**Kick-off: flow-vibration rig for the water channel**

Our fluid dynamics group needs a gantry frame that stands across the channel and holds a sprung horizontal cylinder under water. The flow moves the cylinder up and down. We record its motion, lift and drag, and the power that can be taken off. We build one this year, for our own experiments.

**Channel.** The two walls are 115 mm thick and 1,515 mm apart. The water stands 315 mm below their tops, the floor 1,000 mm below. The walls may not be drilled. Hall rules ask for a tie, good for 100 N sideways, to a steelwork point 241 mm outside the right wall and 224 mm above its top.

**Experiment**
- Cylinder 100 mm in diameter, to match our earlier data, and at least 1.0 m long. It stays covered over its whole travel.
- Free travel of at least ±140 mm, upright only.
- Flow of 0.2 to 1 m/s, covering at least reduced velocities of 4 to 12 (flow speed over natural frequency times diameter).
- Loads at 1 m/s: 120 N of drag, 30 N of lift.
- Friction below 5% of critical damping at lock-in, near 0.4 m/s with a swing of one diameter. Adjustable extra damping of at least 8%.
- Rest depth adjustable by 40 mm up and 100 mm down with the rig in place.

**Handling.** The rig goes in and out by hall hoist, so at most 100 kg, and nothing may swing loose on the hook. It must survive the moving part falling to its end stops when the channel is drained.

**Space.** 800 mm along the flow, and 1.5 m above the walls, where the crane passes.

**Electrics.** 24 V DC, 3 W, IP44.

**Cost.** Aim for €12,000 in bought parts and outside work. Our workshop assembles it, and students will alter it later.

---

## What the flow asks of the rig

The drag of 120 N acts far below the frame, while the motion to be measured is driven by only 30 N of lift. The guides must therefore carry a large sideways moment with very little friction.

Vortices shed at about 0.2 × 1 m/s / 0.1 m = 2 Hz at full flow, so no sideways mode may lie below that. Reduced velocities of 4 to 12 call for a natural frequency between 0.5 and 0.83 Hz. I aim at 0.64 Hz.

The cylinder's axis rests 568 mm below the wall tops. With buffers at ±160 mm, its upper side stays at least 43 mm under water.

## Guiding the cylinder straight up and down

A swing arm has the least friction. But an arm of 600 mm, about the longest that fits in 800 mm, moves the cylinder 17 mm along the flow over 140 mm of heave. Air bushings run straight, but need clean air and precise shafts, which the cost aim doesn't allow. I take size 20 ball rails, oiled, with unpreloaded carriages and non-contact shields.

Each side carries 60 N of drag, 900 mm below its lower carriage: 54 N m. A single carriage, with balls over some 50 mm, would take this as two forces of about 1,080 N. Two carriages 200 mm apart take 60 × 900 / 200 = 270 N above and 330 N below, so there is far less to rub.

Each strut hangs on a pivot pin in each carriage's block, so the carriages see plain forces. The pivots stand 49 mm off the balls, and would roll the two carriages opposite ways with about 15 N m. A 32 mm square bar between the blocks takes that. Flanged bushes locate the left strut. The right one floats 1 mm each way, so the rails needn't be exactly parallel.

## Struts that don't sway

The struts are 22 × 40 mm round-edged aluminium bars, edge on to the flow. Bending alone lets the cylinder move about 2.7 mm under full drag, and the stress at the lower pivot is 54 N m × 20 mm / 90,000 mm⁴ = 12 MPa. Stiffness sets the section, not strength: the 22 mm keeps the slider from rocking between its guides, at an estimated 2.4 Hz. A 30 mm tube ties the struts together above the water.

## Springs and rest depth

The slider weighs 19 kg and displaces 10.8 kg of water, so about 80 N remains. Two stainless springs of 0.23 N/mm, stretched by 176 mm, carry it. With 9.4 kg of added water, √(460 / 28.4) / 2π = 0.64 Hz. The stretch exceeds the 160 mm stroke, so the springs stay taut from buffer to buffer at the middle rest depth.

One central spring would load the tie tube in bending. Two springs stand directly over the struts. Each hangs from an M8 rod, and a knurled brass nut on a 40 × 10 mm bridge raises or lowers it.

## A frame that the hoist can lift

The frame has about 21.5 m of members. Welded from 50 × 50 × 3 mm steel tube it would weigh 95 kg before anything is mounted. Slotted aluminium profile of the 45 series weighs about 50 kg, needs no welding jig, and lets students move things.

The box is 1,800 × 1,080 × 400 mm. Its long beams and end members are 90 mm high, so each corner has two bolts, one above the other, against racking along the flow. The guide stations stand at ±727.5 mm, over the right wall and 77.5 mm inside the left one, so the bottom beams hardly bend. A narrow shelf in front carries the logger.

## Holding on without drilling

In water the rig presses on the walls with about (89 − 10.8) × 9.81 = 767 N. At a friction of 0.2 that resists 153 N, too close to the 120 N of drag. Four steel clamps therefore grip the outer wall faces with hand screws. Their pads back off 17 mm, so the rig can be lowered over the walls. A 14 mm steel stay makes the tie to the hall.

## The test body

The cylinder is an aluminium tube with a 1.5 mm wall, 1,168 mm long over its collar flanges. That wall is too thin for a seal or a thread, so a turned collar is bonded into each end and takes both. The caps seal with O-rings, and all their screws stand outside the seal. Acrylic end plates, 250 mm across, keep the flow from curling round the ends.

A two-axis load cell of 250 N sits between each strut and the body. Drag gives it 60 N. A fall puts an estimated 900 N on the body, 450 N a side, and a stop inside the cell, good for 2.5 kN, takes the excess. The cells stay on the struts when the body is lifted off.

## Damping and position without contact

A magnet rod on the slider's right arm runs through a fixed three-phase coil. It fills the winding over the whole stroke, so the damping is even. A switched resistor sets its amount. A laser looks down on the moving arm from 400 ± 200 mm, which covers the stroke without adding friction.

## Falls, hoisting and end stops

Out of the water the slider sinks to its rubber buffers, with 1,150 N on each as a first estimate, which the check below finds too low. The lower buffer blocks stand on the cross members, so the screws needn't hold that by friction. For hoisting, a sprung 8 mm pin on each side enters a hole in the strut. Four swivel eyes stand round the centre of mass.

## Making one

At one a year no tooling pays. Profile, bars, tubes and angles are sawn and drilled; plates are laser cut; blocks are milled; collars, caps and pins are turned; the logger's box and lid are printed in ASA. Rails, carriages, brackets, plungers and screws are stock. Load cells and magnet rod are ordered to our sizes, and are the long-lead items.

## Cables

The load cells' leads climb the struts and hang in a rolling loop of 48 mm radius, 12 cable diameters. Four cables pass a clamp on the front beam, drip behind the box and enter it from below through glands.

## Order of assembly and service

Bottom frame and shelf come first. Each guide station is built aside and set in; then follow top frame and side frames. Struts, load cells, tie tube and the sealed body come next, then springs, logger and clamps. For service, eight M6 screws release the body.

## Check against the brief

- **Cylinder:** met, 100 mm and 1,168 mm long, always covered. The end plates break the surface above +128 mm of heave.
- **Travel:** met at the middle rest depth, ±160 mm, but missed at the outer ones: ±140 mm is free only within 20 mm of the middle.
- **Reduced velocity:** met by calculation, 3.1 to 15.6.
- **Flow loads:** strength met, with 12 MPa in the struts against a yield of about 240 MPa, and 60 N of drag on each 250 N load cell. The rocking mode is only a fifth above shedding at 1 m/s and is to be tested; faster flow would excite it.
- **Friction:** to be tested. About 2 N at lock-in gives 3%. At 1 m/s some 7 N gives nearly 10% at the same swing.
- **Extra damping:** estimated at up to 10%, to be tested.
- **Power taken off:** the logger reads the coil's rectified voltage, from which the power in the resistor follows; this has yet to be calibrated.
- **Rest depth:** met, 50 mm up and 160 mm down, where the slider reaches its lower buffers. But it costs stroke: lowered by 100 mm, the slider has 60 mm to its lower buffer, and its springs go slack 176 mm above the new rest. Raised by 50 mm, a spring pulls 0.23 × 386 = 89 N at the lower buffer. I ask the buyer whether ±140 mm must also be free at the outermost rest depths: that takes buffers 180 mm above and 240 mm below the middle. The lower ones find no room above the cross members, so the frame must grow by the extra 80 mm, with longer and stiffer struts, guides and magnet rod to match and a laser of wider range. The model that follows has none of this yet: its buffers still stand at ±160 mm, in the smaller frame.
- **Mass:** first estimate 80 kg, nearer 89 kg piece by piece; under 100 kg, to be weighed. The guards, and a taller frame if it is wanted, must fit in the 11 kg left.
- **Hoisting:** met, both struts are pinned, and the stay is held by its tightened screw. The pins find their holes only at mid-travel, so a slider that rests higher or lower must first be brought back there.
- **Fall to the stops:** to be tested; the knock is an estimate, and the cross members pass it to the posts by the friction of their bolts. Let go at the upper buffers, the slider brings 186 N × 0.32 m less 26 J for the springs, so 17 J to each lower buffer at the middle rest depth, and 23 J when lowered by 100 mm. Pressed flat at 1,150 N, one takes only some 1,150 N × 25 mm / 2 = 14 J, so the knock is harder than estimated. Larger buffers and the grip of the bolts must be worked out before release.
- **Space:** met, 717 mm along the flow over the clamps, and 1,344 mm high with the anchors fully up.
- **Channel:** met, no drilling, 147 mm left above the floor. The rig stands 47.5 mm right of the channel's middle, so the gaps beside the end plates differ: 215 and 120 mm.
- **Tie:** met. 100 N sideways puts 200 N in the stay, and turns its cleat with 3.8 N m against about 8 N m of friction.
- **Electrics:** 24 V met. Laser and 5 V circuits draw about 2 W; this and IP44 are to be tested.
- **Cost:** not costed. Stock profile, ball rails and the lack of tooling serve it, but quotes, first for the load cells and magnet rod, have to be summed against the €12,000 before anything is ordered.

The frame is open, so hands stay out while the channel runs. That alone won't save a finger between an arm and its buffer, so safety is missed there. Fixed guards must close those gaps before the rig is released for building, and the model that follows has none yet. A plate can shut the outer side, but each arm comes in from the water side and sweeps 320 mm up and down, through an opening over 40 mm wide. It has to be worked out how to close that side clear of the arm, the torque bar and the magnet rod. For a decay test in air the body comes off and the anchors are run up.

design.py (build123d, millimetres) builds the pieces and their assembly, and ends with product, the parts list, where each made piece names the folder of its shop programs. Its other words: bodies: what moves as one, the first standing still; joins: how the copies of a body hold; joints: a tree, each at 0 in the pose drawn; flexible: thin and springy; stops: copies that meet at the end of a range; couples: gears, screws, belts and cables; springs: their two ends; cables: drawn only; order: each copy with the way it comes from, and how far; show: about six seconds of the product at work; stands: false if it is held, hung or bolted down; mounted: what a wall, door or bench holds; carries: the load of its use; yearly: how many are made in a year; spec: the ratings, loads, sizes and flows of such a product; drives: what moves each axis; tools: tool points with their payload. Part 1 of 3:

FILE: design.py
"""Heave rig: a gantry of slotted profile that holds a sprung cylinder in a water channel."""

import functools
import math

from build123d import *


# ---------------------------------------------------------------- sizes
# Heights count from the frame's underside, which lies on the channel's walls.
WALL_THICK = 115
WALL_X = {-1: -862.5, 1: 767.5}  # middle of the left and the right wall
SIDES = {-1: "left", 1: "right"}
PITCH = {3: 0.5, 4: 0.7, 5: 0.8, 6: 1, 8: 1.25, 10: 1.5, 12: 1.75}
FINE_PITCH = 1.5
TAP_DRILL = {3: 2.5, 4: 3.3, 5: 4.2, 6: 5, 8: 6.8, 10: 8.5, 12: 10.2}
CLEAR = {3: 3.4, 4: 4.5, 5: 5.5, 6: 6.6, 8: 9, 10: 10.5, 12: 13}
CHIP_ROOM = 3  # drilled beyond a blind thread
LEAD_IN = 0.5
EDGE_BREAK = 0.3  # on sawn ends that a hand meets

# Light profile of the 45 series: slot 10 for M8 slot nuts, core for M12
MODULE, PROFILE_R, PROFILE_WALL, PROFILE_WEB = 45, 3, 2, 1.7
HALF = MODULE / 2
SLOT_MOUTH, SLOT_LIP, SLOT_WIDE, SLOT_DEEP = 10.2, 4.5, 20, 14.5
CORE_THREAD, CORE_TAPPED, ACCESS_D, NARROW_ACCESS_D = 12, 30, 9, 8
NUT_NECK, NUT_WIDE, NUT_TOP, NUT_BOTTOM, NUT_LONG = 9.8, 19.4, 1, 10.5, 20
GUSSET_LEG, GUSSET_WIDE, GUSSET_WALL, GUSSET_RIB, GUSSET_HOLE = 43, 42, 5, 3, 24

# Frame
WIDTH, DEPTH, POST_LONG, RUNG_LONG = 1800, 400, 900, 100
BEAM_HIGH = 2 * MODULE
POST_TOP = BEAM_HIGH + POST_LONG
HEIGHT = POST_TOP + BEAM_HIGH
MID_Z = HEIGHT / 2
END_X, ROW_Y = WIDTH / 2 - HALF, DEPTH / 2 - HALF
CROSS_LONG, UPRIGHT_LONG = DEPTH - 2 * MODULE, POST_LONG - 2 * MODULE
WINDOW = 1410
GUIDE_X = WINDOW / 2 + HALF
RUNG_X = (-205, 205, -620, 620)
SHELF_Y = -DEPTH / 2 - RUNG_LONG - HALF

# Ball guide of size 20 (HGR20 rail, HGH20HA carriage), oiled, 435 above the water
RAIL_LONG, RAIL_HIGH, RAIL_PITCH, RAIL_SCREWS, RAIL_GRIP, RAIL_BORE = 840, 17.5, 60, 14, 9, 9.5
RAIL_FLANK = [(10, 0), (10, 5), (7, 8), (7, 10.5), (10, 13), (10, 15.5), (8, RAIL_HIGH)]
RAIL_HOLES = [(k - (RAIL_SCREWS - 1) / 2) * RAIL_PITCH for k in range(RAIL_SCREWS)]
STRIP_LONG, RAIL_CAP_D = 804, 9.6
CARRIAGE_WIDE, CARRIAGE_HIGH, CARRIAGE_LONG, CARRIAGE_STEEL, CARRIAGE_SKIRT = 44, 30, 92, 65, 4.6
CARRIAGE_HOLES, CARRIAGE_TAPPED = [(x, y) for x in (-16, 16) for y in (-25, 25)], 6

# Slider; it shakes, so each of its threads in metal is set with medium thread locker
STROKE = 160  # each way to the buffers
SLIDER_Z = 332
# Each strut hangs in the pivots of two carriages, which take the 120 N of drag as plain forces of 330 and 270 N.
# All four then rub with about 7 N
CARRIAGE_SPAN = 200
PIVOTS = (SLIDER_Z, SLIDER_Z + CARRIAGE_SPAN)
BLOCK_WIDE, BLOCK_HIGH, UPPER_HIGH, BLOCK_THICK, BLOCK_LIP, BLOCK_R = 64, 92, 66, 18, 15, 2
BLOCK_CHANNEL = CARRIAGE_WIDE + 0.1
BLOCK_BORE_D, BLOCK_GRIP = 10, 11
# Flanged bushes locate the left strut; the right one has plain bushes and floats 1 mm each way, so that the rails can't bind
PIVOT_D, PIVOT_SEAT, PIVOT_FLANGE_D, PIVOT_FLANGE, PIVOT_PLAY, FLOAT = 12, 4, 20, 2, 0.2, 1
PIN_D, BUSH_D, BUSH_TIGHT, BUSH_LONG, FLANGED_LONG = PIVOT_D - 0.04, 14, 0.06, 20, 7
PUSH_Y, UPPER_PUSH_Y, PUSH_Z = (-14, 14), (-24, -8, 24), -8  # threads in the lips; screws in the outer two press the carriage against the far lip
ARM_THICK, ARM_TAPPED, ARM_GAP, ARM_R = 9.53, 14, 3, 4
ARM_HOLES = [(x, y) for x in (0, 18) for y in (-27, 27)]
ARM_Z = SLIDER_Z + BLOCK_HIGH / 2
ARM_TOP = ARM_Z + ARM_THICK
BLOCK_X = WINDOW / 2 - CARRIAGE_HIGH - BLOCK_THICK / 2
ARM_REACH = GUIDE_X - BLOCK_X
# The pivots stand 49 off the balls and would roll a strut's two carriages opposite ways, with 15 N m; a torque bar between the blocks takes that.
# It stands on the arm, and its upper screws are tightened when the strut hangs
TORQUE_SIDE, TORQUE_LONG, TORQUE_X, TORQUE_FEET, TORQUE_TAPPED = 32, 144, 22, (-8, 8), 18
TORQUE_Y = (BLOCK_WIDE + TORQUE_SIDE) / 2
TORQUE_HOLES = [(BLOCK_THICK / 2 - PUSH_Z - TORQUE_X, PIVOTS[1] + y - ARM_TOP) for y in UPPER_PUSH_Y[:2]]
BUFFER_D, BUFFER_HIGH, BUFFER_STUD, BUFFER_OUT = 25, 25, 18, 16
LIMIT_WIDE, LIMIT_HIGH, LIMIT_NOSE, LIMIT_BASE, LIMIT_HOLES = 30, 30, BUFFER_STUD, 8, (27, 48)
LIMIT_LONG = ARM_Z - STROKE - BUFFER_HIGH - (BEAM_HIGH + MODULE)  # the lower block stands on the cross member
KNOCK, BODY_KNOCK = 1150, 900  # N on each buffer, and on the test body, when the slider is let fall out of the water

# Struts and tie beam; the struts' thickness keeps the slider from rocking between its guides
STRUT_THICK, STRUT_CHORD, STRUT_R, STRUT_TOP, STRUT_TOE = 22, 40, 9, 565, 40
STRUT_OUT = BLOCK_X - BLOCK_THICK / 2 - FLOAT
STRUT_X, STRUT_IN = STRUT_OUT - STRUT_THICK / 2, STRUT_OUT - STRUT_THICK
PIVOT_LONG = PIVOT_SEAT + STRUT_THICK + 2 * FLOAT + PIVOT_PLAY
STUD_LONG, STUD_TAPPED = 22, 16
DOWEL_D, DOWEL_LONG, DOWEL_OUT = 6, 28, 12
DOWEL_SEAT = DOWEL_D - 0.02  # pressed into the bare strut; the load cell slides on afterwards
DOWEL_HOLE, DOWEL_FLOAT = DOWEL_D + 0.02, 0.5  # the lower dowel locates the cell in a hole; the upper one clocks it in a slot
TIE_Z, TIE_D, TIE_WALL, TIE_SINK = 0, 30, 2, 18
PLUG_D, PLUG_LONG, PLUG_FLANGE, PLUG_TAPPED, PLUG_SCREW_AT = 25.8, 45, 5, 22, 35
TIE_LONG = 2 * (STRUT_IN - PLUG_FLANGE)

# Test cylinder under water
BODY_Z, BODY_D, BODY_WALL, BODY_LONG = SLIDER_Z - 900, 100, 1.5, 1168
# A turned collar is bedded in epoxy in each end of the tube, and held by blind radial screws; its bore is the O-ring's seat
COLLAR_D, COLLAR_SPIGOT, COLLAR_FLANGE, COLLAR_STEP_D, COLLAR_STEP, COLLAR_BORE = 96.8, 24, 5, 94, 6.5, 66
COLLAR_SCREW_AT, COLLAR_SCREW_TAPPED, COLLAR_TAPPED = 12, 10, 12
COLLAR_TOP, TUBE_LONG = COLLAR_FLANGE + COLLAR_STEP, BODY_LONG - 2 * COLLAR_FLANGE
RING_LEAD, RING_ANGLE = 3, 20
RING_MOUTH = COLLAR_BORE + 2 * RING_LEAD * math.tan(math.radians(RING_ANGLE))
RING_BORE, RING_CORD, GROOVE_AT, GROOVE_WIDE = 61, 3, 5, 4  # squeezed by a sixth
CAP_D, CAP_SPIGOT, CAP_FLANGE, CAP_GRIP, CAP_PCD = COLLAR_BORE - 0.1, 14, 16, 10, 80
CAP_HOLES = [tuple(Vector(CAP_PCD / 2, 0).rotate(Axis.Z, a))[:2] for a in (45, 135, 225, 315)]
JACK_HOLES = [(0, s * CAP_PCD / 2) for s in SIDES]  # two of its own screws push the cap out
# Body interface: four M6 on a 60 circle round a 30 H7 recess. The screws stand clear of the strut and the recess is open downward,
# so the body lifts off the spigots of the load cells, which stay on the struts
FACE_PCD, FACE_TAPPED, RECESS_D, RECESS_DEEP = 60, 12, 30, 5
FACE_HOLES = [tuple(Vector(FACE_PCD / 2, 0).rotate(Axis.Z, a))[:2] for a in (65, 115, 245, 295)]
PLATE_D, PLATE_THICK, PLATE_HOLE = 250, 6, COLLAR_STEP_D + 0.3  # bedded in sealant between collar and cap; no screw bears on it
DECK_Z = PLATE_D / 2 - BODY_Z  # the frame's underside above the rig's lowest point
CELL_D, CELL_FLANGE, CELL_SCREWS, CELL_DOWELS, CELL_TAPPED = 76, 10, (-26, 26), (-10, 10), 13
CELL_SKIRT_D, STOP_GAP = 84, 0.2  # the live flange meets the skirt at 1.3 times the rated load
CELL_SOCKET, CELL_SOCKET_AT, CELL_PLUG_LONG, CELL_PLUG_GRIP = 52, 8, 30, 6  # M8 x 1, six poles
CELL_X = TUBE_LONG / 2 + COLLAR_TOP + CAP_FLANGE
CELL_THICK = STRUT_IN - CELL_X
# The discs sit on the left cap, as a counterweight to the magnet rod on the right; the right cap can take a rod too
DISC_D, DISC_THICK, DISCS, BALLAST_ROD, BALLAST_GRIP, BALLAST_TAPPED = 64, 7.94, 8, 100, 13, 16

# Springs of 0.23 N/mm carry the 83 N that the slider weighs in water; with 19 kg and 9.4 kg of added water it swings at 0.64 Hz.
# They are wound without initial tension, and stress relieved; at every rest depth they stand 176 stretched, more than the stroke.
# From buffer to buffer each pulls 4 to 79 N at the middle rest depth: up to 355 MPa of shear in the coils and 700 MPa of bending in the loops, 44% of the wire's strength.
# Raised by 50, each pulls up to 89 N: 400 and 790 MPa, 50% of that strength.
# For the decay test in air the body is lifted off and the anchors are run up
SPRING_D, SPRING_WIRE, SPRING_COILS, SPRING_FREE, SPRING_LONG = 38, 2.8, 55, 230, 406
EYE_D, EYE_HUB, EYE_LONG, EYE_TONGUE, EYE_HOLE, EYE_HOLE_AT, EYE_TAPPED, EYE_GRIP = 14, 16, 28, 4, 5, 21, 10, 8
HOOK_SEAT = (EYE_HOLE - SPRING_WIRE) / 2  # from the middle of the eye's hole to the spring's end
SPRING_Z = STRUT_TOP + EYE_HOLE_AT + HOOK_SEAT
ANCHOR_Z = SPRING_Z + SPRING_LONG + HOOK_SEAT + EYE_HOLE_AT
BRIDGE_WIDE, BRIDGE_THICK, BRIDGE_HOLE = 40, 10, 14
KNOB_D, KNOB_HIGH, KNOB_HUB_D, KNOB_HUB, KNOB_SPIGOT_D, KNOB_SPIGOT = 34, 18, 22, 8, 13.94, 14
CIRCLIP_GROOVE, CIRCLIP_WIDE, CIRCLIP_AT = 13.4, 1.1, 10.3  # DIN 471 for a shaft of 14
ANCHOR_ROD, DOME_GRIP, LOCK_NUT_HIGH, JAM_NUT_HIGH = 280, 9.6, 6.8, 4  # the dome nut is the rod's stop, and is tightened on its end with thread lock
DOME_Z = ANCHOR_Z - EYE_GRIP + ANCHOR_ROD - DOME_GRIP
ANCHOR_DOWN = DOME_Z - (HEIGHT + BRIDGE_THICK + KNOB_HIGH)
ANCHOR_UP = HEIGHT + BRIDGE_THICK - KNOB_SPIGOT - LOCK_NUT_HIGH - JAM_NUT_HIGH - ANCHOR_Z

# Lifting lock: an index plunger M16 x 1.5 with rest position
LUG_FOOT, LUG_DROP, LUG_WALL, LUG_LONG, LUG_GAP, LUG_SCREWS = 80, 50, 8, 60, 7, (-17, 17)
LOCK_Z, LOCK_THREAD, LOCK_PIN, LOCK_HOLE, LOCK_STROKE = 57, 16, 8, 8.2, 8
LUG_X = STRUT_OUT + LUG_GAP

# Magnet rod and coil behind the right guide, laser sensor in front of it
# The rod fills the whole winding from buffer to buffer, and passes inside the upper cross member
MAGNET_D, MAGNET_LONG, MAGNET_X, MAGNET_Y, POLE_PITCH = 25, 480, 685, 115, 30
# Three phases in star, two bays each, a third of a pole pair apart: 16 V per m/s behind the rectifier, at every point of the stroke
BAYS, BAY_WIDE, BAY_PITCH, WINDING_D = 6, 17, 2 * POLE_PITCH / 3, 52
FORMER_D, FORMER_BORE, FORMER_BARREL, FORMER_WEB_D, FORMER_FOOT, FORMER_HEAD = 56, 28, 31, 50, 4, 16
FORMER_PILOT_D, FORMER_PILOT, FORMER_TAPPED = 33.8, 6, 10
FORMER_WINDOW = (BAYS - 1) * BAY_PITCH + BAY_WIDE
FORMER_LONG = FORMER_FOOT + FORMER_WINDOW + FORMER_HEAD
FORMER_HOLES = [(x, y) for x in (-16, 16) for y in (-16, 16)]
SLEEVE_D, SLEEVE_LONG, SLEEVE_HOLE = 15, 8, 15.3  # steel sleeves take the M8 screws' force through printed pieces
HOLDER_Z, HOLDER_WIDE, HOLDER_WALL, HOLDER_HIGH, HOLDER_RIB, HOLDER_HOLES = 717, 50, SLEEVE_LONG, 60, 4, (22, 46)  # a finger fits under holder and coil
LASER_SIZE, LASER_RANGE, LASER_HOLES = (20, 44, 25), 400, [(12, 4), (44, 21)]
ANGLE_LEG, ANGLE_WALL, ANGLE_LONG, ANGLE_HOLES = 50, 5, 85, (46, 70)
LASER_Z = ARM_TOP + LASER_RANGE

# Wall clamps and stay
CLAMP_THICK, CLAMP_R, CLAMP_IN, CLAMP_OUT, CLAMP_NEAR, CLAMP_FAR = 6.35, 9.5, 60, 101, 18, 86
CLAMP_TAB, CLAMP_TAB_TOP, CLAMP_TAB_HIGH, CLAMP_SHOULDER, CLAMP_HOLES = 48, 30, 38, 22, (-18, 18)
CLAMP_DROP, CLAMP_SCREW_Z, CLAMP_SCREW_LONG, PAD_D, PAD_HIGH, PAD_GRIP = 54, -34, 60, 40, 16, 9
GRIP_D, GRIP_HIGH, GRIP_HUB_D, GRIP_HUB, GRIP_FLUTES = 40, 25, 20, 12, 7
CLAMP_SCREW_Y = -(CLAMP_NEAR + CLAMP_FAR) / 2
WELD_NUT_HIGH, WELD_NUT_HOLE = 10, 15  # DIN 929 M12, projection welded to the lug before painting
GRIP_OUT = WALL_THICK / 2 + PAD_HIGH - PAD_GRIP + CLAMP_SCREW_LONG
CLAMP_OPENS, CLAMP_CLOSES = CLAMP_OUT - WELD_NUT_HIGH - PAD_HIGH - WALL_THICK / 2, GRIP_OUT - CLAMP_OUT - CLAMP_THICK  # 17 each way
STAY_D, STAY_LONG, STAY_END, STAY_ANGLE, STAY_Y, STAY_Z = 14, 330, 14, 30, -100, 485
CLEAT_LEG, CLEAT_WALL, CLEAT_LONG, CLEAT_GAUGE = 25, 3, 62, 15
CLEAT_Z = STAY_Z - STAY_END
CLEAT_HOLE = MID_Z - HALF - CLEAT_Z

# Logger box
BOX_LONG, BOX_WIDE, BOX_HIGH, BOX_R, BOX_WALL, BOX_FLOOR = 125, 105, 47, 7, 6, 4
BOX_X, BOX_Y, BOX_TURN = 783, -283, -24
BOX_SCREWS, EAR_WIDE = (-65, 62), 24  # two ears outside the sealed room
BOX_HOLES = [tuple(Vector(x, SHELF_Y - BOX_Y).rotate(Axis.Z, -BOX_TURN))[:2] for x in BOX_SCREWS]
LID_THICK, LID_HOLES, LID_BOSS, PILOT_D = 5, [(x, y) for x in (-53, 53) for y in (-43, 43)], 11, 2.3
GASKET_THICK, GASKET_SUNK, GASKET_INSET, LID_RIM, LID_LAND = 2, 1.2, 2.5, 2, 6  # the gasket is soft closed-cell EPDM foam
PORT_X, PORT_Y, PORT_THREAD, PORT_HOLE = (-40, -20, 0, 20), 35, 12, 12.4  # M12 x 1.5 glands and socket
SOCKET_Y, SOCKET_Z, SOCKET_SHANK = -20, 35, 11  # in the left wall, with the open shelf before it
SEAL_BORE, SEAL_THICK, SEAL_SQUEEZED = 11.6, 1.6, 1.2
BOARD_LONG, BOARD_WIDE, BOARD_THICK, BOARD_Y, BOARD_Z, BOARD_BOSS = 104, 60, 1.6, -6, 13, 8
BOARD_HOLES, BOARD_HOLE = [(-47, -31), (47, -31), (-27, 19), (27, 19)], 3.2
PLUG_X, PLUG_Y, HEADER_HIGH = (-23, -9, 12, 37, -40), 8, 8  # coil, laser, left cell, right cell, supply
CABLE_D, TIE_BAND, TIE_WIDE = 4, 1.2, 4.8
STRUT_TIES, TWIN_TIES, BEAM_TIES, CLIP_Z = (-410, -240, -70), (110, 250, 398), (-560, -330, -100, 100, 330, 560), (230, 380, 530, 720)
# Cable clamps on the front beam and on the right middle rail; they squeeze the jackets by a tenth
COMB_LONG, COMB_WIDE, COMB_HIGH, COMB_GROOVE, COMB_DEEP, COMB_LANES = 50, 20, 8, 4.4, 3.6, (-19, -12, 12, 19)
COMB_X, COMB_Y, COMB_Z = 825, -107, MID_Z - HALF
# The load cells' leads hang in a rolling loop of 12 diameters' radius, from two glands in the magnet arm to the clamp on the middle rail.
# Its moving leg is 90 long at rest and 10 at the lower buffer, so the leads leave both ends straight
LOOP_X, LOOP_Y, LOOP_R, LOOP_LEG, GLAND_HIGH = 756, {-1: -80, 1: -102}, 48, 90, 22

# Lifting gear left on the top beams. Four eyes stand round the centre of mass, each turned toward the hook
LIFT_EYES, LIFT_EYE_Z, LIFT_EYE_R = [(-815, -ROW_Y), (400, -ROW_Y), (-745, ROW_Y), (815, ROW_Y)], 18, 13.8
# A sling's rows: its middle, the way its width lies, width, thickness
TAIL_ROWS = [((-839, -183, 1098), (0, 1, 0), 16, 10), ((-865, -181, 1094), (0, 1, 0), 30, 16), ((-910, -ROW_Y, 1087), (0, 1, 0), 34, 14),
             ((-975, -ROW_Y, 1050), (0, 1, 0), 34, 14), ((-1018, -ROW_Y, 977), (0, 1, 0), 36, 16),
             ((-1005, -ROW_Y, 865), (0, 1, 0), 38, 18), ((-990, -ROW_Y, 790), (0, 1, 0), 34, 16),
             ((-992, -ROW_Y, 750), (0, 1, 0), 26, 12)]
DRAPE_ROWS = [((26, -168, 1090), (0, 1, 0), 20, 8), ((110, -166, 1102), (0, 1, 0), 28, 10),
              ((230, -170, 1085), (0, 1, 0), 28, 10), ((290, -190, 1087), (0, 4, 1), 28, 10),
              ((335, -206, 1077), (0, 1, 2), 30, 10), ((400, -206, 1058), (0, 0, 1), 30, 10),
              ((475, -206, 1050), (0, 0, 1), 30, 10), ((590, -206, 1060), (0, 0, 1), 30, 10),
              ((680, -207, 1075), (0, 0, 1), 28, 10), ((730, -201, 1088), (0, 1, 1), 26, 10),
              ((775, -180, 1086), (0, 1, 0), 24, 10)]
REAR_ROWS = [((-722, 169, 1097), (0, 0, 1), 10, 8), ((-698, 149, 1081), (0, 0, 1), 16, 8), ((-655, 147, 1059), (0, 0, 1), 24, 9),
             ((-565, 148, 1027), (0, 0, 1), 28, 10), ((-480, 148, 1000), (0, 0, 1), 30, 10), ((-378, 148, 978), (0, 0, 1), 30, 10),
             ((-220, 150, 949), (0, 0, 1), 30, 10), ((-100, 155, 940), (0, 0, 1), 28, 10), ((0, 167, 955), (0, 0, 1), 22, 10),
             ((58, ROW_Y, 980), (0, 0, 1), 12, 10)]
# Turns round a beam: from x, to x, how thick they lie, how far they hang under it, slant
PURPLE_TURNS, REAR_TURN = [(-62, -24, 13, 12, 20), (-32, 2, 16, 10, 26), (-6, 30, 20, 14, 16)], (46, 72, 11, 18, 6)
GREEN_FRONT, GREEN_REAR = [(52, 92, 13, 20, 14), (84, 124, 17, 34, 4)], [(92, 138, 13, 50, 8), (132, 178, 16, 42, -3)]
GREEN_ROWS = [((100, -ROW_Y, 971), (1, 0, 0), 26, 14), ((88, -100, 950), (1, 0, 0), 60, 24), ((75, 0, 942), (1, 0, 0), 70, 28),
              ((95, 100, 950), (1, 0, 0), 60, 24), ((107, ROW_Y, 964), (1, 0, 0), 26, 14)]

UP = (Align.CENTER, Align.CENTER, Align.MIN)
DOWN = (Align.CENTER, Align.CENTER, Align.MAX)
X, Y, Z = Vector(1, 0, 0), Vector(0, 1, 0), Vector(0, 0, 1)


# ---------------------------------------------------------------- features
def seat(at, out, along=None):
    """A place on a face: its z points out of the face, its x along it."""
    return Plane(origin=at, x_dir=along, z_dir=out).location


def bore(places, d, depth):
    with Locations(*places):
        Cylinder(d / 2, depth, align=DOWN, mode=Mode.SUBTRACT)


def drilled(places, d, depth):
    """Blind holes that end in the drill's point."""
    bore(places, d, depth)
    with Locations(*places), Locations((0, 0, -depth)):
        Cone(0, d / 2, 0.3 * d, align=DOWN, mode=Mode.SUBTRACT)


def tapped(places, d, depth):
    bore(places, d, depth)
    drilled(places, TAP_DRILL[d], depth + CHIP_ROOM)


def sunk(places, d, hole):
    """Countersinks of 90 degrees."""
    with Locations(*places):
        Cone(hole / 2, d / 2, (d - hole) / 2, align=DOWN, mode=Mode.SUBTRACT)


def break_ends(bar, axis):
    """Breaks the edges of both sawn ends."""
    ends = bar.faces().filter_by(axis).sort_by(axis)
    chamfer(ends[0].edges() + ends[-1].edges(), EDGE_BREAK)


def disc(d, z0, z1, mode=Mode.ADD):
    with Locations((0, 0, z0)):
        Cylinder(d / 2, z1 - z0, align=UP, mode=mode)


def hexagon(flats, z):
    with BuildSketch(Plane.XY.offset(z)) as sketch:
        RegularPolygon(flats / 2, 6, major_radius=False)
    return sketch.sketch


def both_sides(half):
    return half + [(-x, y) for x, y in reversed(half)]


def radial(d, z, count):
    return [Rot(0, 0, 360 * k / count) * seat((d / 2, 0, z), X, Z) for k in range(count)]


# ---------------------------------------------------------------- profiles
def cores(cells):
    return [(k - (cells - 1) / 2) * MODULE for k in range(cells)]


@functools.cache
def profile_section(cells):
    """45 x 45 (one cell) or 45 x 90 (two cells along y)."""
    skin, floor, lip = HALF - PROFILE_WALL, HALF - SLOT_DEEP, HALF - SLOT_LIP
    mouth, side = SLOT_MOUTH / 2, SLOT_WIDE / 2
    slot = both_sides([(floor - PROFILE_WEB, floor), (side, side + PROFILE_WEB), (side, skin), (mouth + PROFILE_WALL, skin),
                       (mouth + PROFILE_WALL, lip), (mouth, lip), (mouth, HALF)])
    void, end = skin - side - PROFILE_WEB, cores(cells)[-1]
    with BuildSketch() as section:
        RectangleRounded(MODULE, cells * MODULE, PROFILE_R)
        flanks = [Location((0, y), turn) for y in cores(cells) for turn in (90, 270)]
        with Locations(Location((0, end), 0), Location((0, -end), 180), *flanks):
            Polygon(*slot, align=None, mode=Mode.SUBTRACT)
        with Locations(*[(0, y) for y in cores(cells)]):
            Circle(TAP_DRILL[CORE_THREAD] / 2, mode=Mode.SUBTRACT)
        with GridLocations(2 * skin - void, 2 * (skin + end) - void, 2, 2):
            RectangleRounded(void, void, PROFILE_R - PROFILE_WALL, mode=Mode.SUBTRACT)
        if cells == 2:
            waist = HALF - side - PROFILE_WEB
            Polygon(*both_sides([(floor - PROFILE_WEB, -SLOT_DEEP), (side, -waist), (skin, -waist), (skin, waist), (side, waist),
                                 (floor - PROFILE_WEB, SLOT_DEEP)]), align=None, mode=Mode.SUBTRACT)
    return section.sketch


# Each bar: cells, length, whether its cores are tapped, key holes along x at (y, z), key holes along y at z
BEAM_KEYS = [(y, z) for z in (-END_X, END_X) for y in cores(2)]
BARS = {
    "long_beam": (2, WIDTH, False, BEAM_KEYS, (-END_X, END_X)),
    "shelf_beam": (2, WIDTH, False, BEAM_KEYS + [(-HALF, z) for z in RUNG_X], (-END_X, END_X)),
    "end_member": (2, CROSS_LONG, True, [], ()),
    "corner_post": (1, POST_LONG, True, [], (-HALF, HALF)),
    "inner_post": (1, POST_LONG, False, [], (HALF - POST_LONG / 2, POST_LONG / 2 - HALF)),
    "cross_member": (1, CROSS_LONG, True, [], (0,)),
    "guide_upright": (1, UPRIGHT_LONG, True, [], ()),
    "shelf_rail": (1, WIDTH, False, [(0, z) for z in (-END_X, *RUNG_X, END_X)], ()),
    "rung": (1, RUNG_LONG, True, [], ()),
}


def profile_bar(cells, length, ends_tapped, across, down, open_ends=False):
    with BuildPart() as bar:
        extrude(profile_section(cells), length / 2, both=True)
        if open_ends:
            break_ends(bar, Axis.Z)
        if ends_tapped:
            bore([seat((0, y, s * length / 2), Z * s) for y in cores(cells) for s in SIDES], CORE_THREAD, CORE_TAPPED)
        if across:
            bore([seat((HALF, y, z), X) for y, z in across], ACCESS_D, MODULE)
        if down:
            bore([seat((0, cells * HALF, z), Y) for z in down], NARROW_ACCESS_D, cells * MODULE)
    return bar.part


def make_long_beam():
    return profile_bar(*BARS["long_beam"], open_ends=True)


def make_shelf_beam():
    return profile_bar(*BARS["shelf_beam"], open_ends=True)


def make_end_member():
    return profile_bar(*BARS["end_member"])


def make_corner_post():
    return profile_bar(*BARS["corner_post"])


def make_inner_post():
    return profile_bar(*BARS["inner_post"])


def make_cross_member():
    return profile_bar(*BARS["cross_member"])


def make_guide_upright():
    return profile_bar(*BARS["guide_upright"])


def make_shelf_rail():
    return profile_bar(*BARS["shelf_rail"], open_ends=True)


def make_rung():
    return profile_bar(*BARS["rung"], open_ends=True)


# The T of slot nuts and strips, measured from the profile's face
TEE = both_sides([(NUT_WIDE / 2 - 2, -NUT_BOTTOM), (NUT_WIDE / 2, 2 - NUT_BOTTOM), (NUT_WIDE / 2, -SLOT_LIP),
                  (NUT_NECK / 2, -SLOT_LIP), (NUT_NECK / 2, -NUT_TOP)])


def tee_bar(length, thread, holes):
    with BuildPart() as bar:
        with BuildSketch(Plane.YZ):
            Polygon(*TEE, align=None)
        extrude(amount=length / 2, both=True)
        bore([(x, 0, 0) for x in holes], thread, NUT_BOTTOM)
    return bar.part


def make_slot_strip():
    return tee_bar(STRIP_LONG, 5, RAIL_HOLES)


# ---------------------------------------------------------------- slider
def carriage_block(high, lip_threads, arm_holes):
    """Lies on the carriage at z = 0 and carries the strut's pivot on its top; y is upright."""
    with BuildPart() as block:
        with BuildSketch(Plane.XY.offset(-BLOCK_LIP)):
            RectangleRounded(BLOCK_WIDE, high, BLOCK_R)
        extrude(amount=BLOCK_LIP + BLOCK_THICK)
        Box(BLOCK_CHANNEL, high, BLOCK_LIP, align=DOWN, mode=Mode.SUBTRACT)
        chamfer(block.edges().filter_by(Axis.Y).group_by(Axis.Z)[0].sort_by(Axis.X)[1:3], LEAD_IN)
        screws, pivot = [(x, y, BLOCK_THICK) for x, y in CARRIAGE_HOLES], [(0, 0, BLOCK_THICK)]
        bore(screws, CLEAR[5], BLOCK_THICK)
        bore(screws, BLOCK_BORE_D, BLOCK_THICK - BLOCK_GRIP)
        bore(pivot, 6, BLOCK_THICK)
        bore(pivot, PIVOT_D, PIVOT_SEAT)
        sunk(pivot, PIVOT_D + 2 * LEAD_IN, PIVOT_D)
        bore([seat((BLOCK_WIDE / 2, y, PUSH_Z), X) for y in lip_threads], 5, BLOCK_WIDE)
        if arm_holes:
            tapped([seat((y, high / 2, BLOCK_THICK / 2 - x), Y) for x, y in arm_holes], 5, ARM_TAPPED)
    return block.part


BLOCKS = {"slider_block": (BLOCK_HIGH, PUSH_Y, ARM_HOLES), "upper_block": (UPPER_HIGH, UPPER_PUSH_Y, [])}


def make_slider_block():
    return carriage_block(*BLOCKS["slider_block"])


def make_upper_block():
    return carriage_block(*BLOCKS["upper_block"])


def make_pivot_pin():
    """Stands in the block's seat at z = 0; the screw through it clamps the pin, and leaves the strut free."""
    with BuildPart() as pin:
        disc(PIN_D, 0, PIVOT_LONG)
        disc(PIVOT_FLANGE_D, PIVOT_LONG, PIVOT_LONG + PIVOT_FLANGE)
        chamfer([pin.edges().sort_by(Axis.Z)[k] for k in (0, -1)], LEAD_IN)
        Hole(CLEAR[6] / 2)
    return pin.part


def make_torque_bar():
    """Stands on the arm at z = 0; +x faces the guide."""
    with BuildPart() as bar:
        Box(TORQUE_SIDE, TORQUE_SIDE, TORQUE_LONG, align=UP)
        tapped([seat((x, 0, 0), -Z) for x in TORQUE_FEET], 8, TORQUE_TAPPED)
        bore([seat((x, TORQUE_SIDE / 2, z), Y) for x, z in TORQUE_HOLES], CLEAR[5], TORQUE_SIDE)
    return bar.part


# Arms lie on the block's top and on both its lips, x outward from its middle, and reach round the upright
ARM_EDGE, ARM_LIP, ARM_TIP = BLOCK_THICK / 2 - 1, BLOCK_THICK / 2 + BLOCK_LIP, ARM_REACH + 14
ARM_THROAT, ARM_NOTCH, ARM_END, ARM_WING = CARRIAGE_WIDE / 2 - 0.5, HALF + ARM_GAP, BLOCK_WIDE / 2 + ARM_GAP, TORQUE_Y + TORQUE_SIDE / 2 + ARM_GAP
ARM_INSIDE = [(ARM_EDGE, ARM_THROAT), (ARM_LIP, ARM_THROAT), (ARM_REACH - ARM_NOTCH, ARM_NOTCH), (ARM_TIP, ARM_NOTCH)]


# The screws' holes, and on the right the magnet rod's and the threads for the loop's glands: x, y, diameter
STRIKER_HOLES = [*((x, y, CLEAR[5]) for x, y in ARM_HOLES), *((TORQUE_X + x, TORQUE_Y, CLEAR[8]) for x in TORQUE_FEET)]
MAGNET_ARM_HOLES = [*STRIKER_HOLES, (MAGNET_X - BLOCK_X, MAGNET_Y, CLEAR[8]), *((LOOP_X - BLOCK_X, y, PORT_THREAD) for y in LOOP_Y.values())]


def arm_plate(outline, holes):
    with BuildPart() as plate:
        with BuildSketch() as blank:
            Polygon(*outline, align=None)
            fillet(blank.vertices(), ARM_R)
        extrude(amount=ARM_THICK)
        for x, y, d in holes:
            bore([(x, y, ARM_THICK)], d, ARM_THICK)
    return plate.part


def make_striker():
    return arm_plate([(-ARM_EDGE, -ARM_END), (ARM_LIP, -ARM_END), (ARM_LIP, -ARM_THROAT), (ARM_EDGE, -ARM_THROAT), *ARM_INSIDE,
                      (ARM_TIP, ARM_WING), (0, ARM_WING), (-ARM_EDGE, ARM_END)], STRIKER_HOLES)


def make_magnet_arm():
    """The rear wing carries the magnet rod and meets the buffers; the front wing is the laser's target and holds the cable loop."""
    rim, rod, loop = 14, MAGNET_X - BLOCK_X, LOOP_X - BLOCK_X
    front = [(loop - rim, LOOP_Y[1] - rim), (loop + rim, LOOP_Y[1] - rim), (loop + rim, LOOP_Y[-1] + rim)]
    rear = [(ARM_TIP, ARM_WING), (rod + rim, MAGNET_Y + rim), (rod - rim, MAGNET_Y + rim)]
    return arm_plate([(-ARM_EDGE, -ARM_END), *front, *[(x, -y) for x, y in reversed(ARM_INSIDE)], *ARM_INSIDE, *rear, (-ARM_EDGE, ARM_END)],
                     MAGNET_ARM_HOLES)


def make_limit_block():
    """Lies on the slot at z = 0; the buffer stands on the face x = 0."""
    start = (Align.MIN, Align.CENTER, Align.MIN)
    with BuildPart() as block:
        Box(LIMIT_LONG, LIMIT_WIDE, LIMIT_BASE, align=start)
        Box(LIMIT_NOSE, LIMIT_WIDE, LIMIT_HIGH, align=start)
        bore([(x, 0, LIMIT_BASE) for x in LIMIT_HOLES], CLEAR[8], LIMIT_BASE)
        bore([seat((0, 0, BUFFER_OUT), -X)], 6, LIMIT_NOSE)
    return block.part


STRUT_HOLES = {CLEAR[8]: [TIE_Z] + [BODY_Z + z for z in CELL_SCREWS], LOCK_HOLE: [LOCK_Z]}
STRUT_SEATS = {DOWEL_SEAT: [BODY_Z + z for z in CELL_DOWELS], BUSH_D: PIVOTS}  # reamed, with a lead-in on the inner face


def make_strut():
    """Round-edged flat bar, edge on to the flow; +x faces the guide."""
    outer = STRUT_THICK / 2
    with BuildPart() as strut:
        with BuildSketch(Plane.XY.offset(BODY_Z - STRUT_TOE)):
            RectangleRounded(STRUT_THICK, STRUT_CHORD, STRUT_R)
        extrude(amount=STRUT_TOP - BODY_Z + STRUT_TOE)
        break_ends(strut, Axis.Z)
        for d, heights in {**STRUT_HOLES, **STRUT_SEATS}.items():
            bore([seat((outer, 0, z), X) for z in heights], d, STRUT_THICK)
        sunk([seat((outer, 0, TIE_Z), X)], TIE_SINK, CLEAR[8])
        sunk([seat((outer, 0, LOCK_Z), X)], LOCK_HOLE + 2 * LEAD_IN, LOCK_HOLE)
        for d, heights in STRUT_SEATS.items():
            sunk([seat((-outer, 0, z), -X) for z in heights], round(d) + 2 * LEAD_IN, d)
        sunk([seat((outer, 0, z), X) for z in PIVOTS], BUSH_D + 2 * LEAD_IN, BUSH_D)
        tapped([(0, 0, STRUT_TOP)], 8, STUD_TAPPED)
    return strut.part


def drilled_tube(d, wall, length, hole, from_end, count):
    with BuildPart() as tube:
        with BuildSketch():
            Circle(d / 2)
            Circle(d / 2 - wall, mode=Mode.SUBTRACT)
        extrude(amount=length / 2, both=True)
        bore([place for s in SIDES for place in radial(d, s * (length / 2 - from_end), count)], hole, 2 * wall)
    return tube.part


TUBES = {
    "tie_beam": (TIE_D, TIE_WALL, TIE_LONG, CLEAR[5], PLUG_SCREW_AT - PLUG_FLANGE, 2),
    "cylinder": (BODY_D, BODY_WALL, TUBE_LONG, CLEAR[5], COLLAR_SCREW_AT, 4),
}


def make_tie_beam():
    return drilled_tube(*TUBES["tie_beam"])


def make_cylinder():
    return drilled_tube(*TUBES["cylinder"])


def make_stay():
    with BuildPart() as stay:
        Cylinder(STAY_D / 2, STAY_LONG)
        bore([seat((STAY_D / 2, 0, s * (STAY_LONG / 2 - STAY_END)), X) for s in SIDES], CLEAR[6], STAY_D)
    return stay.part


def make_tie_plug():
    """Its flange bears on the strut at z = 0."""
    with BuildPart() as plug:
        disc(TIE_D, 0, PLUG_FLANGE)
        disc(PLUG_D, PLUG_FLANGE, PLUG_LONG)
        chamfer(plug.edges().sort_by(Axis.Z)[-1], 2 * LEAD_IN)
        tapped([seat((0, 0, 0), -Z)], 8, PLUG_TAPPED)
        bore(radial(PLUG_D, PLUG_SCREW_AT, 1), 5, PLUG_D)
    return plug.part


def make_cylinder_collar():
    """Its flange meets the tube's end at z = 0, and its step carries the end plate; no hole reaches the bore."""
    with BuildPart() as collar:
        disc(COLLAR_D, -COLLAR_SPIGOT, 0)
        disc(BODY_D, 0, COLLAR_FLANGE)
        disc(COLLAR_STEP_D, COLLAR_FLANGE, COLLAR_TOP)
        chamfer([collar.edges().sort_by(Axis.Z)[k] for k in (0, -1)], LEAD_IN)
        Hole(COLLAR_BORE / 2)
        with Locations((0, 0, COLLAR_TOP)):
            Cone(COLLAR_BORE / 2, RING_MOUTH / 2, RING_LEAD, align=DOWN, mode=Mode.SUBTRACT)
        tapped([(x, y, COLLAR_TOP) for x, y in CAP_HOLES], 5, COLLAR_TAPPED)
        tapped(radial(COLLAR_D, -COLLAR_SCREW_AT, 4), 5, COLLAR_SCREW_TAPPED)
    return collar.part


def make_cylinder_cap():
    """Lies on the collar at z = 0; -x is down. All its screws stand outside the seal."""
    with BuildPart() as cap:
        disc(CAP_D, -CAP_SPIGOT, 0)
        disc(BODY_D, 0, CAP_FLANGE)
        chamfer([cap.edges().sort_by(Axis.Z)[k] for k in (0, -1)], 2 * LEAD_IN)
        with BuildSketch(Plane.XY.offset(-GROOVE_AT)):
            Circle(BODY_D / 2)
            Circle(RING_BORE / 2, mode=Mode.SUBTRACT)
        extrude(amount=-GROOVE_WIDE, mode=Mode.SUBTRACT)
        with BuildSketch(Plane.XY.offset(CAP_FLANGE)), Locations((-BODY_D / 2, 0)):
            SlotCenterToCenter(BODY_D, RECESS_D)
        extrude(amount=-RECESS_DEEP, mode=Mode.SUBTRACT)
        bore([(x, y, CAP_FLANGE) for x, y in CAP_HOLES + JACK_HOLES], BLOCK_BORE_D, CAP_FLANGE - CAP_GRIP)
        bore([(x, y, CAP_FLANGE) for x, y in CAP_HOLES], CLEAR[5], CAP_FLANGE)
        bore([(x, y, CAP_FLANGE) for x, y in JACK_HOLES], 5, CAP_FLANGE)
        tapped([(x, y, CAP_FLANGE) for x, y in FACE_HOLES], 6, FACE_TAPPED)
        tapped([seat((0, 0, -CAP_SPIGOT), -Z)], 10, BALLAST_TAPPED)
    return cap.part


def make_end_plate():
    return ring(PLATE_D, PLATE_HOLE, PLATE_THICK)


def ring(outer, inner, high):
    with BuildPart() as part:
        disc(outer, 0, high)
        Hole(inner / 2)
    return part.part


def make_ballast_disc():
    return ring(DISC_D, CLEAR[10], DISC_THICK)


# ---------------------------------------------------------------- springs, locks and instruments
def make_spring():
    return ring(SPRING_D, SPRING_D - 2 * SPRING_WIRE, SPRING_LONG)


def make_spring_eye():
    with BuildPart() as eye:
        disc(EYE_D, 0, EYE_LONG)
        chamfer(eye.edges().filter_by(GeomType.CIRCLE), LEAD_IN)
        with Locations(*[(s * (EYE_TONGUE + EYE_D) / 2, 0, EYE_HUB) for s in SIDES]):
            Box(EYE_D, EYE_D, EYE_LONG, align=UP, mode=Mode.SUBTRACT)
        bore([seat((EYE_TONGUE / 2, 0, EYE_HOLE_AT), X)], EYE_HOLE, EYE_TONGUE)
        tapped([seat((0, 0, 0), -Z)], 8, EYE_TAPPED)
    return eye.part


def make_setting_nut():
    """A knurled knob that bears on the bridge at z = 0; its spigot turns in the bridge, kept by a circlip."""
    with BuildPart() as nut:
        disc(KNOB_D, KNOB_HUB, KNOB_HIGH)
        disc(KNOB_HUB_D, 0, KNOB_HUB)
        disc(KNOB_SPIGOT_D, -CIRCLIP_AT, 0)
        disc(CIRCLIP_GROOVE, -KNOB_SPIGOT, 0)
        disc(KNOB_SPIGOT_D, -KNOB_SPIGOT, -CIRCLIP_AT - CIRCLIP_WIDE)
        rims = nut.edges().filter_by(GeomType.CIRCLE)
        chamfer([rims.sort_by(Axis.Z)[0], *rims.group_by(SortBy.RADIUS)[-1]], LEAD_IN)
        Hole(4)
    return nut.part


def make_bridge():
    with BuildPart() as bridge:
        Box(BRIDGE_WIDE, DEPTH, BRIDGE_THICK, align=UP)
        break_ends(bridge, Axis.Y)
        Hole(BRIDGE_HOLE / 2)
        sunk([(0, 0, BRIDGE_THICK)], BRIDGE_HOLE + 2 * LEAD_IN, BRIDGE_HOLE)
        with Locations((0, -ROW_Y), (0, ROW_Y)):
            Hole(CLEAR[8] / 2)
    return bridge.part


def angle_bar(wide, high, wall, length, through_x_leg, through_y_leg):
    """A length of angle with its heel on the z axis; each hole is (along the leg, z, diameter)."""
    with BuildPart() as bar:
        with BuildSketch():
            Polygon((0, 0), (wide, 0), (wide, wall), (wall, wall), (wall, high), (0, high), align=None)
        extrude(amount=length)
        for x, z, d in through_x_leg:
            bore([seat((x, 0, z), -Y)], d, wall)
        for y, z, d in through_y_leg:
            bore([seat((0, y, z), -X)], d, wall)
    return bar.part


ANGLES = {
    "lock_lug": (LUG_FOOT, LUG_DROP, LUG_WALL, LUG_LONG, [(GUIDE_X - LUG_X, LUG_LONG / 2 + z, CLEAR[8]) for z in LUG_SCREWS],
                 [(BEAM_HIGH - LOCK_Z, LUG_LONG / 2, LOCK_THREAD)]),
    "sensor_bracket": (ANGLE_LEG, ANGLE_LEG, ANGLE_WALL, ANGLE_LONG, [(x, z, 3) for x, z in LASER_HOLES],
                       [(ANGLE_LEG - HALF, z, CLEAR[8]) for z in ANGLE_HOLES]),
    "stay_cleat": (CLEAT_LEG, CLEAT_LEG, CLEAT_WALL, CLEAT_LONG, [(CLEAT_GAUGE, STAY_END, CLEAR[6])],
                   [(CLEAT_GAUGE, CLEAT_HOLE, CLEAR[8])]),
}


def make_lock_lug():
    return angle_bar(*ANGLES["lock_lug"])


def make_sensor_bracket():
    return angle_bar(*ANGLES["sensor_bracket"])


def make_stay_cleat():
    return angle_bar(*ANGLES["stay_cleat"])


def webs(z, mode):
    """The discs between the bays of a winding that begins at z."""
    for k in range(BAYS - 1):
        disc(FORMER_WEB_D, z + k * BAY_PITCH + BAY_WIDE, z + (k + 1) * BAY_PITCH, mode)


def make_coil_former():
    with BuildPart() as former:
        disc(FORMER_D, 0, FORMER_FOOT)
        disc(FORMER_BARREL, 0, FORMER_LONG)
        webs(FORMER_FOOT, Mode.ADD)
        disc(FORMER_D, FORMER_LONG - FORMER_HEAD, FORMER_LONG)
        disc(FORMER_PILOT_D, FORMER_LONG, FORMER_LONG + FORMER_PILOT)
        chamfer(former.edges().sort_by(Axis.Z)[-1], LEAD_IN)
        Hole(FORMER_BORE / 2)
        tapped([(x, y, FORMER_LONG) for x, y in FORMER_HOLES], 4, FORMER_TAPPED)
    return former.part


def make_coil_holder():
    """Plastic, so that the magnets raise no eddy currents in it. The coil hangs under the origin."""
    slot, back, half, rim = GUIDE_X - MAGNET_X, HALF - MAGNET_Y, HOLDER_WIDE / 2, FORMER_D / 2
    toe = back + HOLDER_HIGH
    with BuildPart() as holder:
        with BuildSketch():
            Polygon((slot - half, back), (slot + half, back), (slot + half, toe), (rim, 0), (-rim, 0), align=None)
            Circle(rim)
        extrude(amount=HOLDER_WALL)
        with Locations((slot, back, 0)):
            Box(HOLDER_WIDE, HOLDER_WALL, HOLDER_HIGH, align=(Align.CENTER, Align.MIN, Align.MIN))
        with BuildSketch(Plane.YZ.offset(slot - half), Plane.YZ.offset(slot + half - HOLDER_RIB)):
            Polygon((back + HOLDER_WALL, HOLDER_WALL), (toe, HOLDER_WALL), (back + HOLDER_WALL, HOLDER_HIGH), align=None)
        extrude(amount=HOLDER_RIB)
        Hole(FORMER_PILOT_D / 2 + 0.2)
        with Locations(*FORMER_HOLES):
            Hole(CLEAR[4] / 2)
        bore([seat((slot, back, z), -Y) for z in HOLDER_HOLES], SLEEVE_HOLE, HOLDER_WALL)
    return holder.part


# ---------------------------------------------------------------- wall clamps
def make_wall_clamp():
    """Lies on the wall; the tab at y = 0 is screwed to the frame, and the lug at +x hangs outside the wall."""
    t, bend = CLAMP_THICK, CLAMP_R + CLAMP_THICK
    with BuildPart() as clamp:
        with BuildSketch(Plane.XZ.offset(CLAMP_NEAR)) as foot:
            Polygon((-CLAMP_IN, 0), (CLAMP_OUT, 0), (CLAMP_OUT, -CLAMP_DROP), (CLAMP_OUT + t, -CLAMP_DROP), (CLAMP_OUT + t, t), (-CLAMP_IN, t), align=None)
            fillet(foot.vertices().sort_by_distance((CLAMP_OUT + t, t, 0))[0], bend)
            fillet(foot.vertices().sort_by_distance((CLAMP_OUT, 0, 0))[0], CLAMP_R)
        extrude(amount=CLAMP_FAR - CLAMP_NEAR)
        with BuildSketch(Plane.YZ) as tab:
            Polygon((-CLAMP_NEAR, 0), (0, 0), (0, CLAMP_TAB_HIGH), (-t, CLAMP_TAB_HIGH), (-t, t), (-CLAMP_NEAR, t), align=None)
            fillet(tab.vertices().sort_by_distance((0, 0, 0))[0], bend)
            fillet(tab.vertices().sort_by_distance((-t, t, 0))[0], CLAMP_R)
        extrude(amount=CLAMP_TAB, both=True)
        with BuildSketch(Plane.XZ):
            Polygon((CLAMP_TAB, CLAMP_SHOULDER), (CLAMP_TAB, CLAMP_TAB_HIGH), (CLAMP_TAB_TOP, CLAMP_TAB_HIGH), align=None)
            mirror(about=Plane.YZ)
        extrude(amount=t, dir=-Y, mode=Mode.SUBTRACT)
        bore([seat((x, 0, HALF), Y) for x in CLAMP_HOLES], CLEAR[8], t)
        bore([seat((CLAMP_OUT + t, CLAMP_SCREW_Y, CLAMP_SCREW_Z), X)], WELD_NUT_HOLE, t)
    return clamp.part


def make_mirrored_wall_clamp():
    with BuildPart() as clamp:
        mirror(make_wall_clamp(), about=Plane.YZ)
    return clamp.part


# ---------------------------------------------------------------- logger
def box_room(z):
    """Between the walls and the bosses for the lid."""
    with BuildSketch(Plane.XY.offset(z)) as room:
        Rectangle(BOX_LONG - 2 * BOX_WALL, BOX_WIDE - 2 * BOX_WALL)
        with Locations(*LID_HOLES):
            Circle(LID_BOSS / 2, mode=Mode.SUBTRACT)
    return room.sketch


def make_box():
    with BuildPart() as box:
        with BuildSketch():
            RectangleRounded(BOX_LONG, BOX_WIDE, BOX_R)
        extrude(amount=BOX_HIGH)
        with BuildSketch():
            SlotCenterPoint((Vector(BOX_HOLES[0]) + Vector(BOX_HOLES[1])) / 2, BOX_HOLES[1], EAR_WIDE)
        extrude(amount=SLEEVE_LONG)
        extrude(box_room(BOX_FLOOR), BOX_HIGH, mode=Mode.SUBTRACT)
        with Locations(*BOARD_HOLES):
            Cylinder(BOARD_BOSS / 2, BOARD_Z, align=UP)
        bore([(x, y, BOARD_Z) for x, y in BOARD_HOLES], PILOT_D, 10)
        bore([(x, y, BOX_HIGH) for x, y in LID_HOLES], PILOT_D, 12)
        bore([(x, PORT_Y, BOX_FLOOR) for x in PORT_X], PORT_HOLE, BOX_FLOOR)
        bore([seat((-BOX_LONG / 2, SOCKET_Y, SOCKET_Z), -X)], PORT_HOLE, BOX_WALL)
        bore([(x, y, SLEEVE_LONG) for x, y in BOX_HOLES], SLEEVE_HOLE, SLEEVE_LONG)
    return box.part


def make_lid():
    """Its rim, and a land under each screw, meet the box when the gasket is squeezed by two fifths."""
    with BuildPart() as lid:
        with BuildSketch():
            RectangleRounded(BOX_LONG, BOX_WIDE, BOX_R)
        extrude(amount=LID_THICK)
        chamfer(lid.edges().group_by(Axis.Z)[-1], LEAD_IN)
        with BuildSketch():
            RectangleRounded(BOX_LONG - 2 * LID_RIM, BOX_WIDE - 2 * LID_RIM, BOX_R - LID_RIM)
            with Locations(*LID_HOLES):
                Circle(LID_LAND / 2, mode=Mode.SUBTRACT)
        extrude(amount=GASKET_SUNK, mode=Mode.SUBTRACT)
        with Locations(*LID_HOLES):
            Hole(CLEAR[3] / 2)
    return lid.part


def make_gasket():
    with BuildPart() as gasket:
        with BuildSketch():
            RectangleRounded(BOX_LONG - 2 * GASKET_INSET, BOX_WIDE - 2 * GASKET_INSET, BOX_R - GASKET_INSET)
        extrude(amount=GASKET_THICK)
        extrude(box_room(0), GASKET_THICK, mode=Mode.SUBTRACT)
        with Locations(*LID_HOLES):
            Hole(LID_LAND / 2)
    return gasket.part

def make_cable_clamp():
    with BuildPart() as clamp:
        Box(COMB_LONG, COMB_WIDE, COMB_HIGH, align=UP)
        Hole(CLEAR[8] / 2)
        with Locations(*[(x, 0) for x in COMB_LANES]):
            Box(COMB_GROOVE, COMB_WIDE, COMB_DEEP, align=UP, mode=Mode.SUBTRACT)
    return clamp.part


def make_board():
    with BuildPart() as board:
        with BuildSketch():
            with Locations((0, BOARD_Y)):
                Rectangle(BOARD_LONG, BOARD_WIDE)
            with Locations(*BOARD_HOLES):
                Circle(BOARD_HOLE / 2, mode=Mode.SUBTRACT)
        extrude(amount=BOARD_THICK)
    return board.part


# ---------------------------------------------------------------- bought parts
CAP_HEAD = {3: (5.5, 2.5), 4: (7, 3), 5: (8.5, 4), 6: (10, 5), 8: (13, 6)}  # ISO 4762: head, key
BUTTON_HEAD = {5: (9.5, 2.75, 3), 8: (14, 4.4, 5)}  # ISO 7380: head, height, key


def make_cap_screw(d, length):
    head, key = CAP_HEAD[d]
    with BuildPart() as screw:
        disc(head, 0, d)
        chamfer(screw.edges().sort_by(Axis.Z)[-1], d / 12)
        disc(d, -length, 0)
        extrude(hexagon(key, d), -0.55 * d, mode=Mode.SUBTRACT)
    return screw.part


def make_button_screw(d, length):
    head, high, key = BUTTON_HEAD[d]
    with BuildPart() as screw:
        disc(head, 0, high)
        fillet(screw.edges().sort_by(Axis.Z)[-1], 0.85 * high)
        disc(d, -length, 0)
        extrude(hexagon(key, high), -0.6 * high, mode=Mode.SUBTRACT)
    return screw.part


def make_countersunk_screw(d, length):
    with BuildPart() as screw:
        Cone(d / 2, 1.12 * d, 0.62 * d, align=DOWN)
        disc(d, -length, 0)
        extrude(hexagon(BUTTON_HEAD[d][2], 0), -0.45 * d, mode=Mode.SUBTRACT)
    return screw.part


def make_tapping_screw(length):
    with BuildPart() as screw:
        disc(5.5, 0, 2.4)
        fillet(screw.edges().sort_by(Axis.Z)[-1], 1)
        disc(2.9, -length, 0)
        with Locations(Pos(0, 0, 1.1), Pos(0, 0, 1.1) * Rot(0, 0, 90)):
            Box(3, 0.7, 2, align=UP, mode=Mode.SUBTRACT)
    return screw.part


def make_clamp_screw():
    """A star grip, so that a hand can't bend the clamp's lug."""
    with BuildPart() as screw:
        with BuildSketch(Plane.XY.offset(GRIP_HUB)) as star:
            Circle(GRIP_D / 2)
            with PolarLocations(GRIP_D / 2 + 3, GRIP_FLUTES):
                Circle(6, mode=Mode.SUBTRACT)
            fillet(star.vertices(), 2)
        extrude(amount=GRIP_HIGH - GRIP_HUB)
        disc(GRIP_HUB_D, 0, GRIP_HUB)
        disc(12, -CLAMP_SCREW_LONG, 0)
    return screw.part


def make_weld_nut():
    """Its pilot enters the lug's hole at z = 0."""
    with BuildPart() as nut:
        extrude(hexagon(19, 0), WELD_NUT_HIGH)
        disc(WELD_NUT_HOLE - 0.2, -1.4, 0)
        Hole(6)
    return nut.part


def make_dowel():
    """ISO 8733: the thread in its outer end pulls it."""
    with BuildPart() as dowel:
        add(make_rod(DOWEL_D, 0, DOWEL_LONG))
        tapped([(0, 0, DOWEL_LONG)], 4, 6)
    return dowel.part


def make_flanged_bush():
    """Its flange bears on the strut at z = 0."""
    with BuildPart() as bush:
        disc(BUSH_D + BUSH_TIGHT, FLOAT - FLANGED_LONG, 0)
        disc(PIVOT_FLANGE_D, 0, FLOAT)
        Hole(PIVOT_D / 2 + 0.02)
    return bush.part


def make_plain_bush():
    return ring(BUSH_D + BUSH_TIGHT, PIVOT_D + 0.04, BUSH_LONG)


def make_earth_terminal():
    """Its toothed collar bites through the anodising; the nut takes the lug of the hall's earth wire."""
    with BuildPart() as terminal:
        disc(8, -11, 0)
        disc(18, 0, 2)
        extrude(hexagon(13, 2), 5)
        disc(6, 7, 17)
        extrude(hexagon(10, 9), 5)
    return terminal.part


def make_nut(d, flats, high):
    with BuildPart() as nut:
        extrude(hexagon(flats, 0), high)
        Hole(d / 2)
    return nut.part


def make_dome_nut():
    with BuildPart() as nut:
        disc(12.4, 0, 16)
        fillet(nut.edges().sort_by(Axis.Z)[-1], 6)
        extrude(hexagon(13, 0), 6.5)
        disc(8, 0, DOME_GRIP, Mode.SUBTRACT)
    return nut.part


def make_circlip():
    with BuildPart() as clip:
        with BuildSketch():
            Circle(CIRCLIP_GROOVE / 2 + 2.1)
            with Locations((8.4, -2.4), (8.4, 2.4)):
                Circle(1.8)
                Circle(0.85, mode=Mode.SUBTRACT)
            Circle(CIRCLIP_GROOVE / 2, mode=Mode.SUBTRACT)
            Rectangle(12, 1.6, align=(Align.MIN, Align.CENTER), mode=Mode.SUBTRACT)
        extrude(amount=1)
    return clip.part


def make_rod(d, z0, z1):
    with BuildPart() as rod:
        disc(d, z0, z1)
        chamfer(rod.edges().filter_by(GeomType.CIRCLE), 0.6)
    return rod.part


def make_slot_nut():
    return tee_bar(NUT_LONG, 8, [0])


def make_central_bolt():
    """Its head lies behind the slot's lips, and its neck passes between them."""
    with BuildPart() as bolt:
        disc(19, 0, 6)
        chamfer(bolt.edges().sort_by(Axis.Z)[-1], 3)
        disc(NUT_NECK, -6, 0)
        disc(CORE_THREAD, -30, -6)
        extrude(hexagon(6, 6), -4, mode=Mode.SUBTRACT)
    return bolt.part


def make_gusset():
    """Legs along x and z, a rib at each side, and a key for the slot under each leg."""
    leg, wall = GUSSET_LEG, GUSSET_WALL
    with BuildPart() as gusset:
        with BuildSketch(Plane.XZ):
            Polygon((0, 0), (leg, 0), (leg, wall + 1), (wall + 1, leg), (0, leg), align=None)
        extrude(amount=GUSSET_WIDE / 2, both=True)
        with Locations((wall, 0, wall)):
            Box(leg, GUSSET_WIDE - 2 * GUSSET_RIB, leg, align=(Align.MIN, Align.CENTER, Align.MIN), mode=Mode.SUBTRACT)
        with Locations(Pos(leg - 3, 0, 0), seat((0, 0, leg - 3), X, Z)):
            Box(6, NUT_NECK, 2, align=DOWN)
        bore([Pos(GUSSET_HOLE, 0, wall), seat((wall, 0, GUSSET_HOLE), X)], CLEAR[8], wall)
    return gusset.part


def make_gusset_cap():
    """Lies on the gusset's ribs, and grips between them."""
    leg, toe = GUSSET_LEG, GUSSET_WALL + 1
    with BuildPart() as cap:
        with BuildSketch(Plane.XZ):
            with BuildLine():
                SagittaArc((toe, leg), (leg, toe), 5)
                Line((leg, toe), (toe, leg))
            make_face()
        extrude(amount=GUSSET_WIDE / 2, both=True)
        with Locations(seat(((leg + toe) / 2, 0, (leg + toe) / 2), X + Z, Y)):
            Box(GUSSET_WIDE - 2 * GUSSET_RIB + 0.08, 40, 3, align=DOWN)
    return cap.part


def make_rail():
    with BuildPart() as rail:
        with BuildSketch(Plane.XZ):
            Polygon(*both_sides(RAIL_FLANK), align=None)
        extrude(amount=RAIL_LONG / 2, both=True)
        holes = [(0, y, RAIL_HIGH) for y in RAIL_HOLES]
        bore(holes, 6, RAIL_HIGH)
        bore(holes, RAIL_BORE, RAIL_HIGH - RAIL_GRIP)
    return rail.part


def make_rail_cap():
    with BuildPart() as cap:
        disc(RAIL_CAP_D, -2.5, 0)
    return cap.part
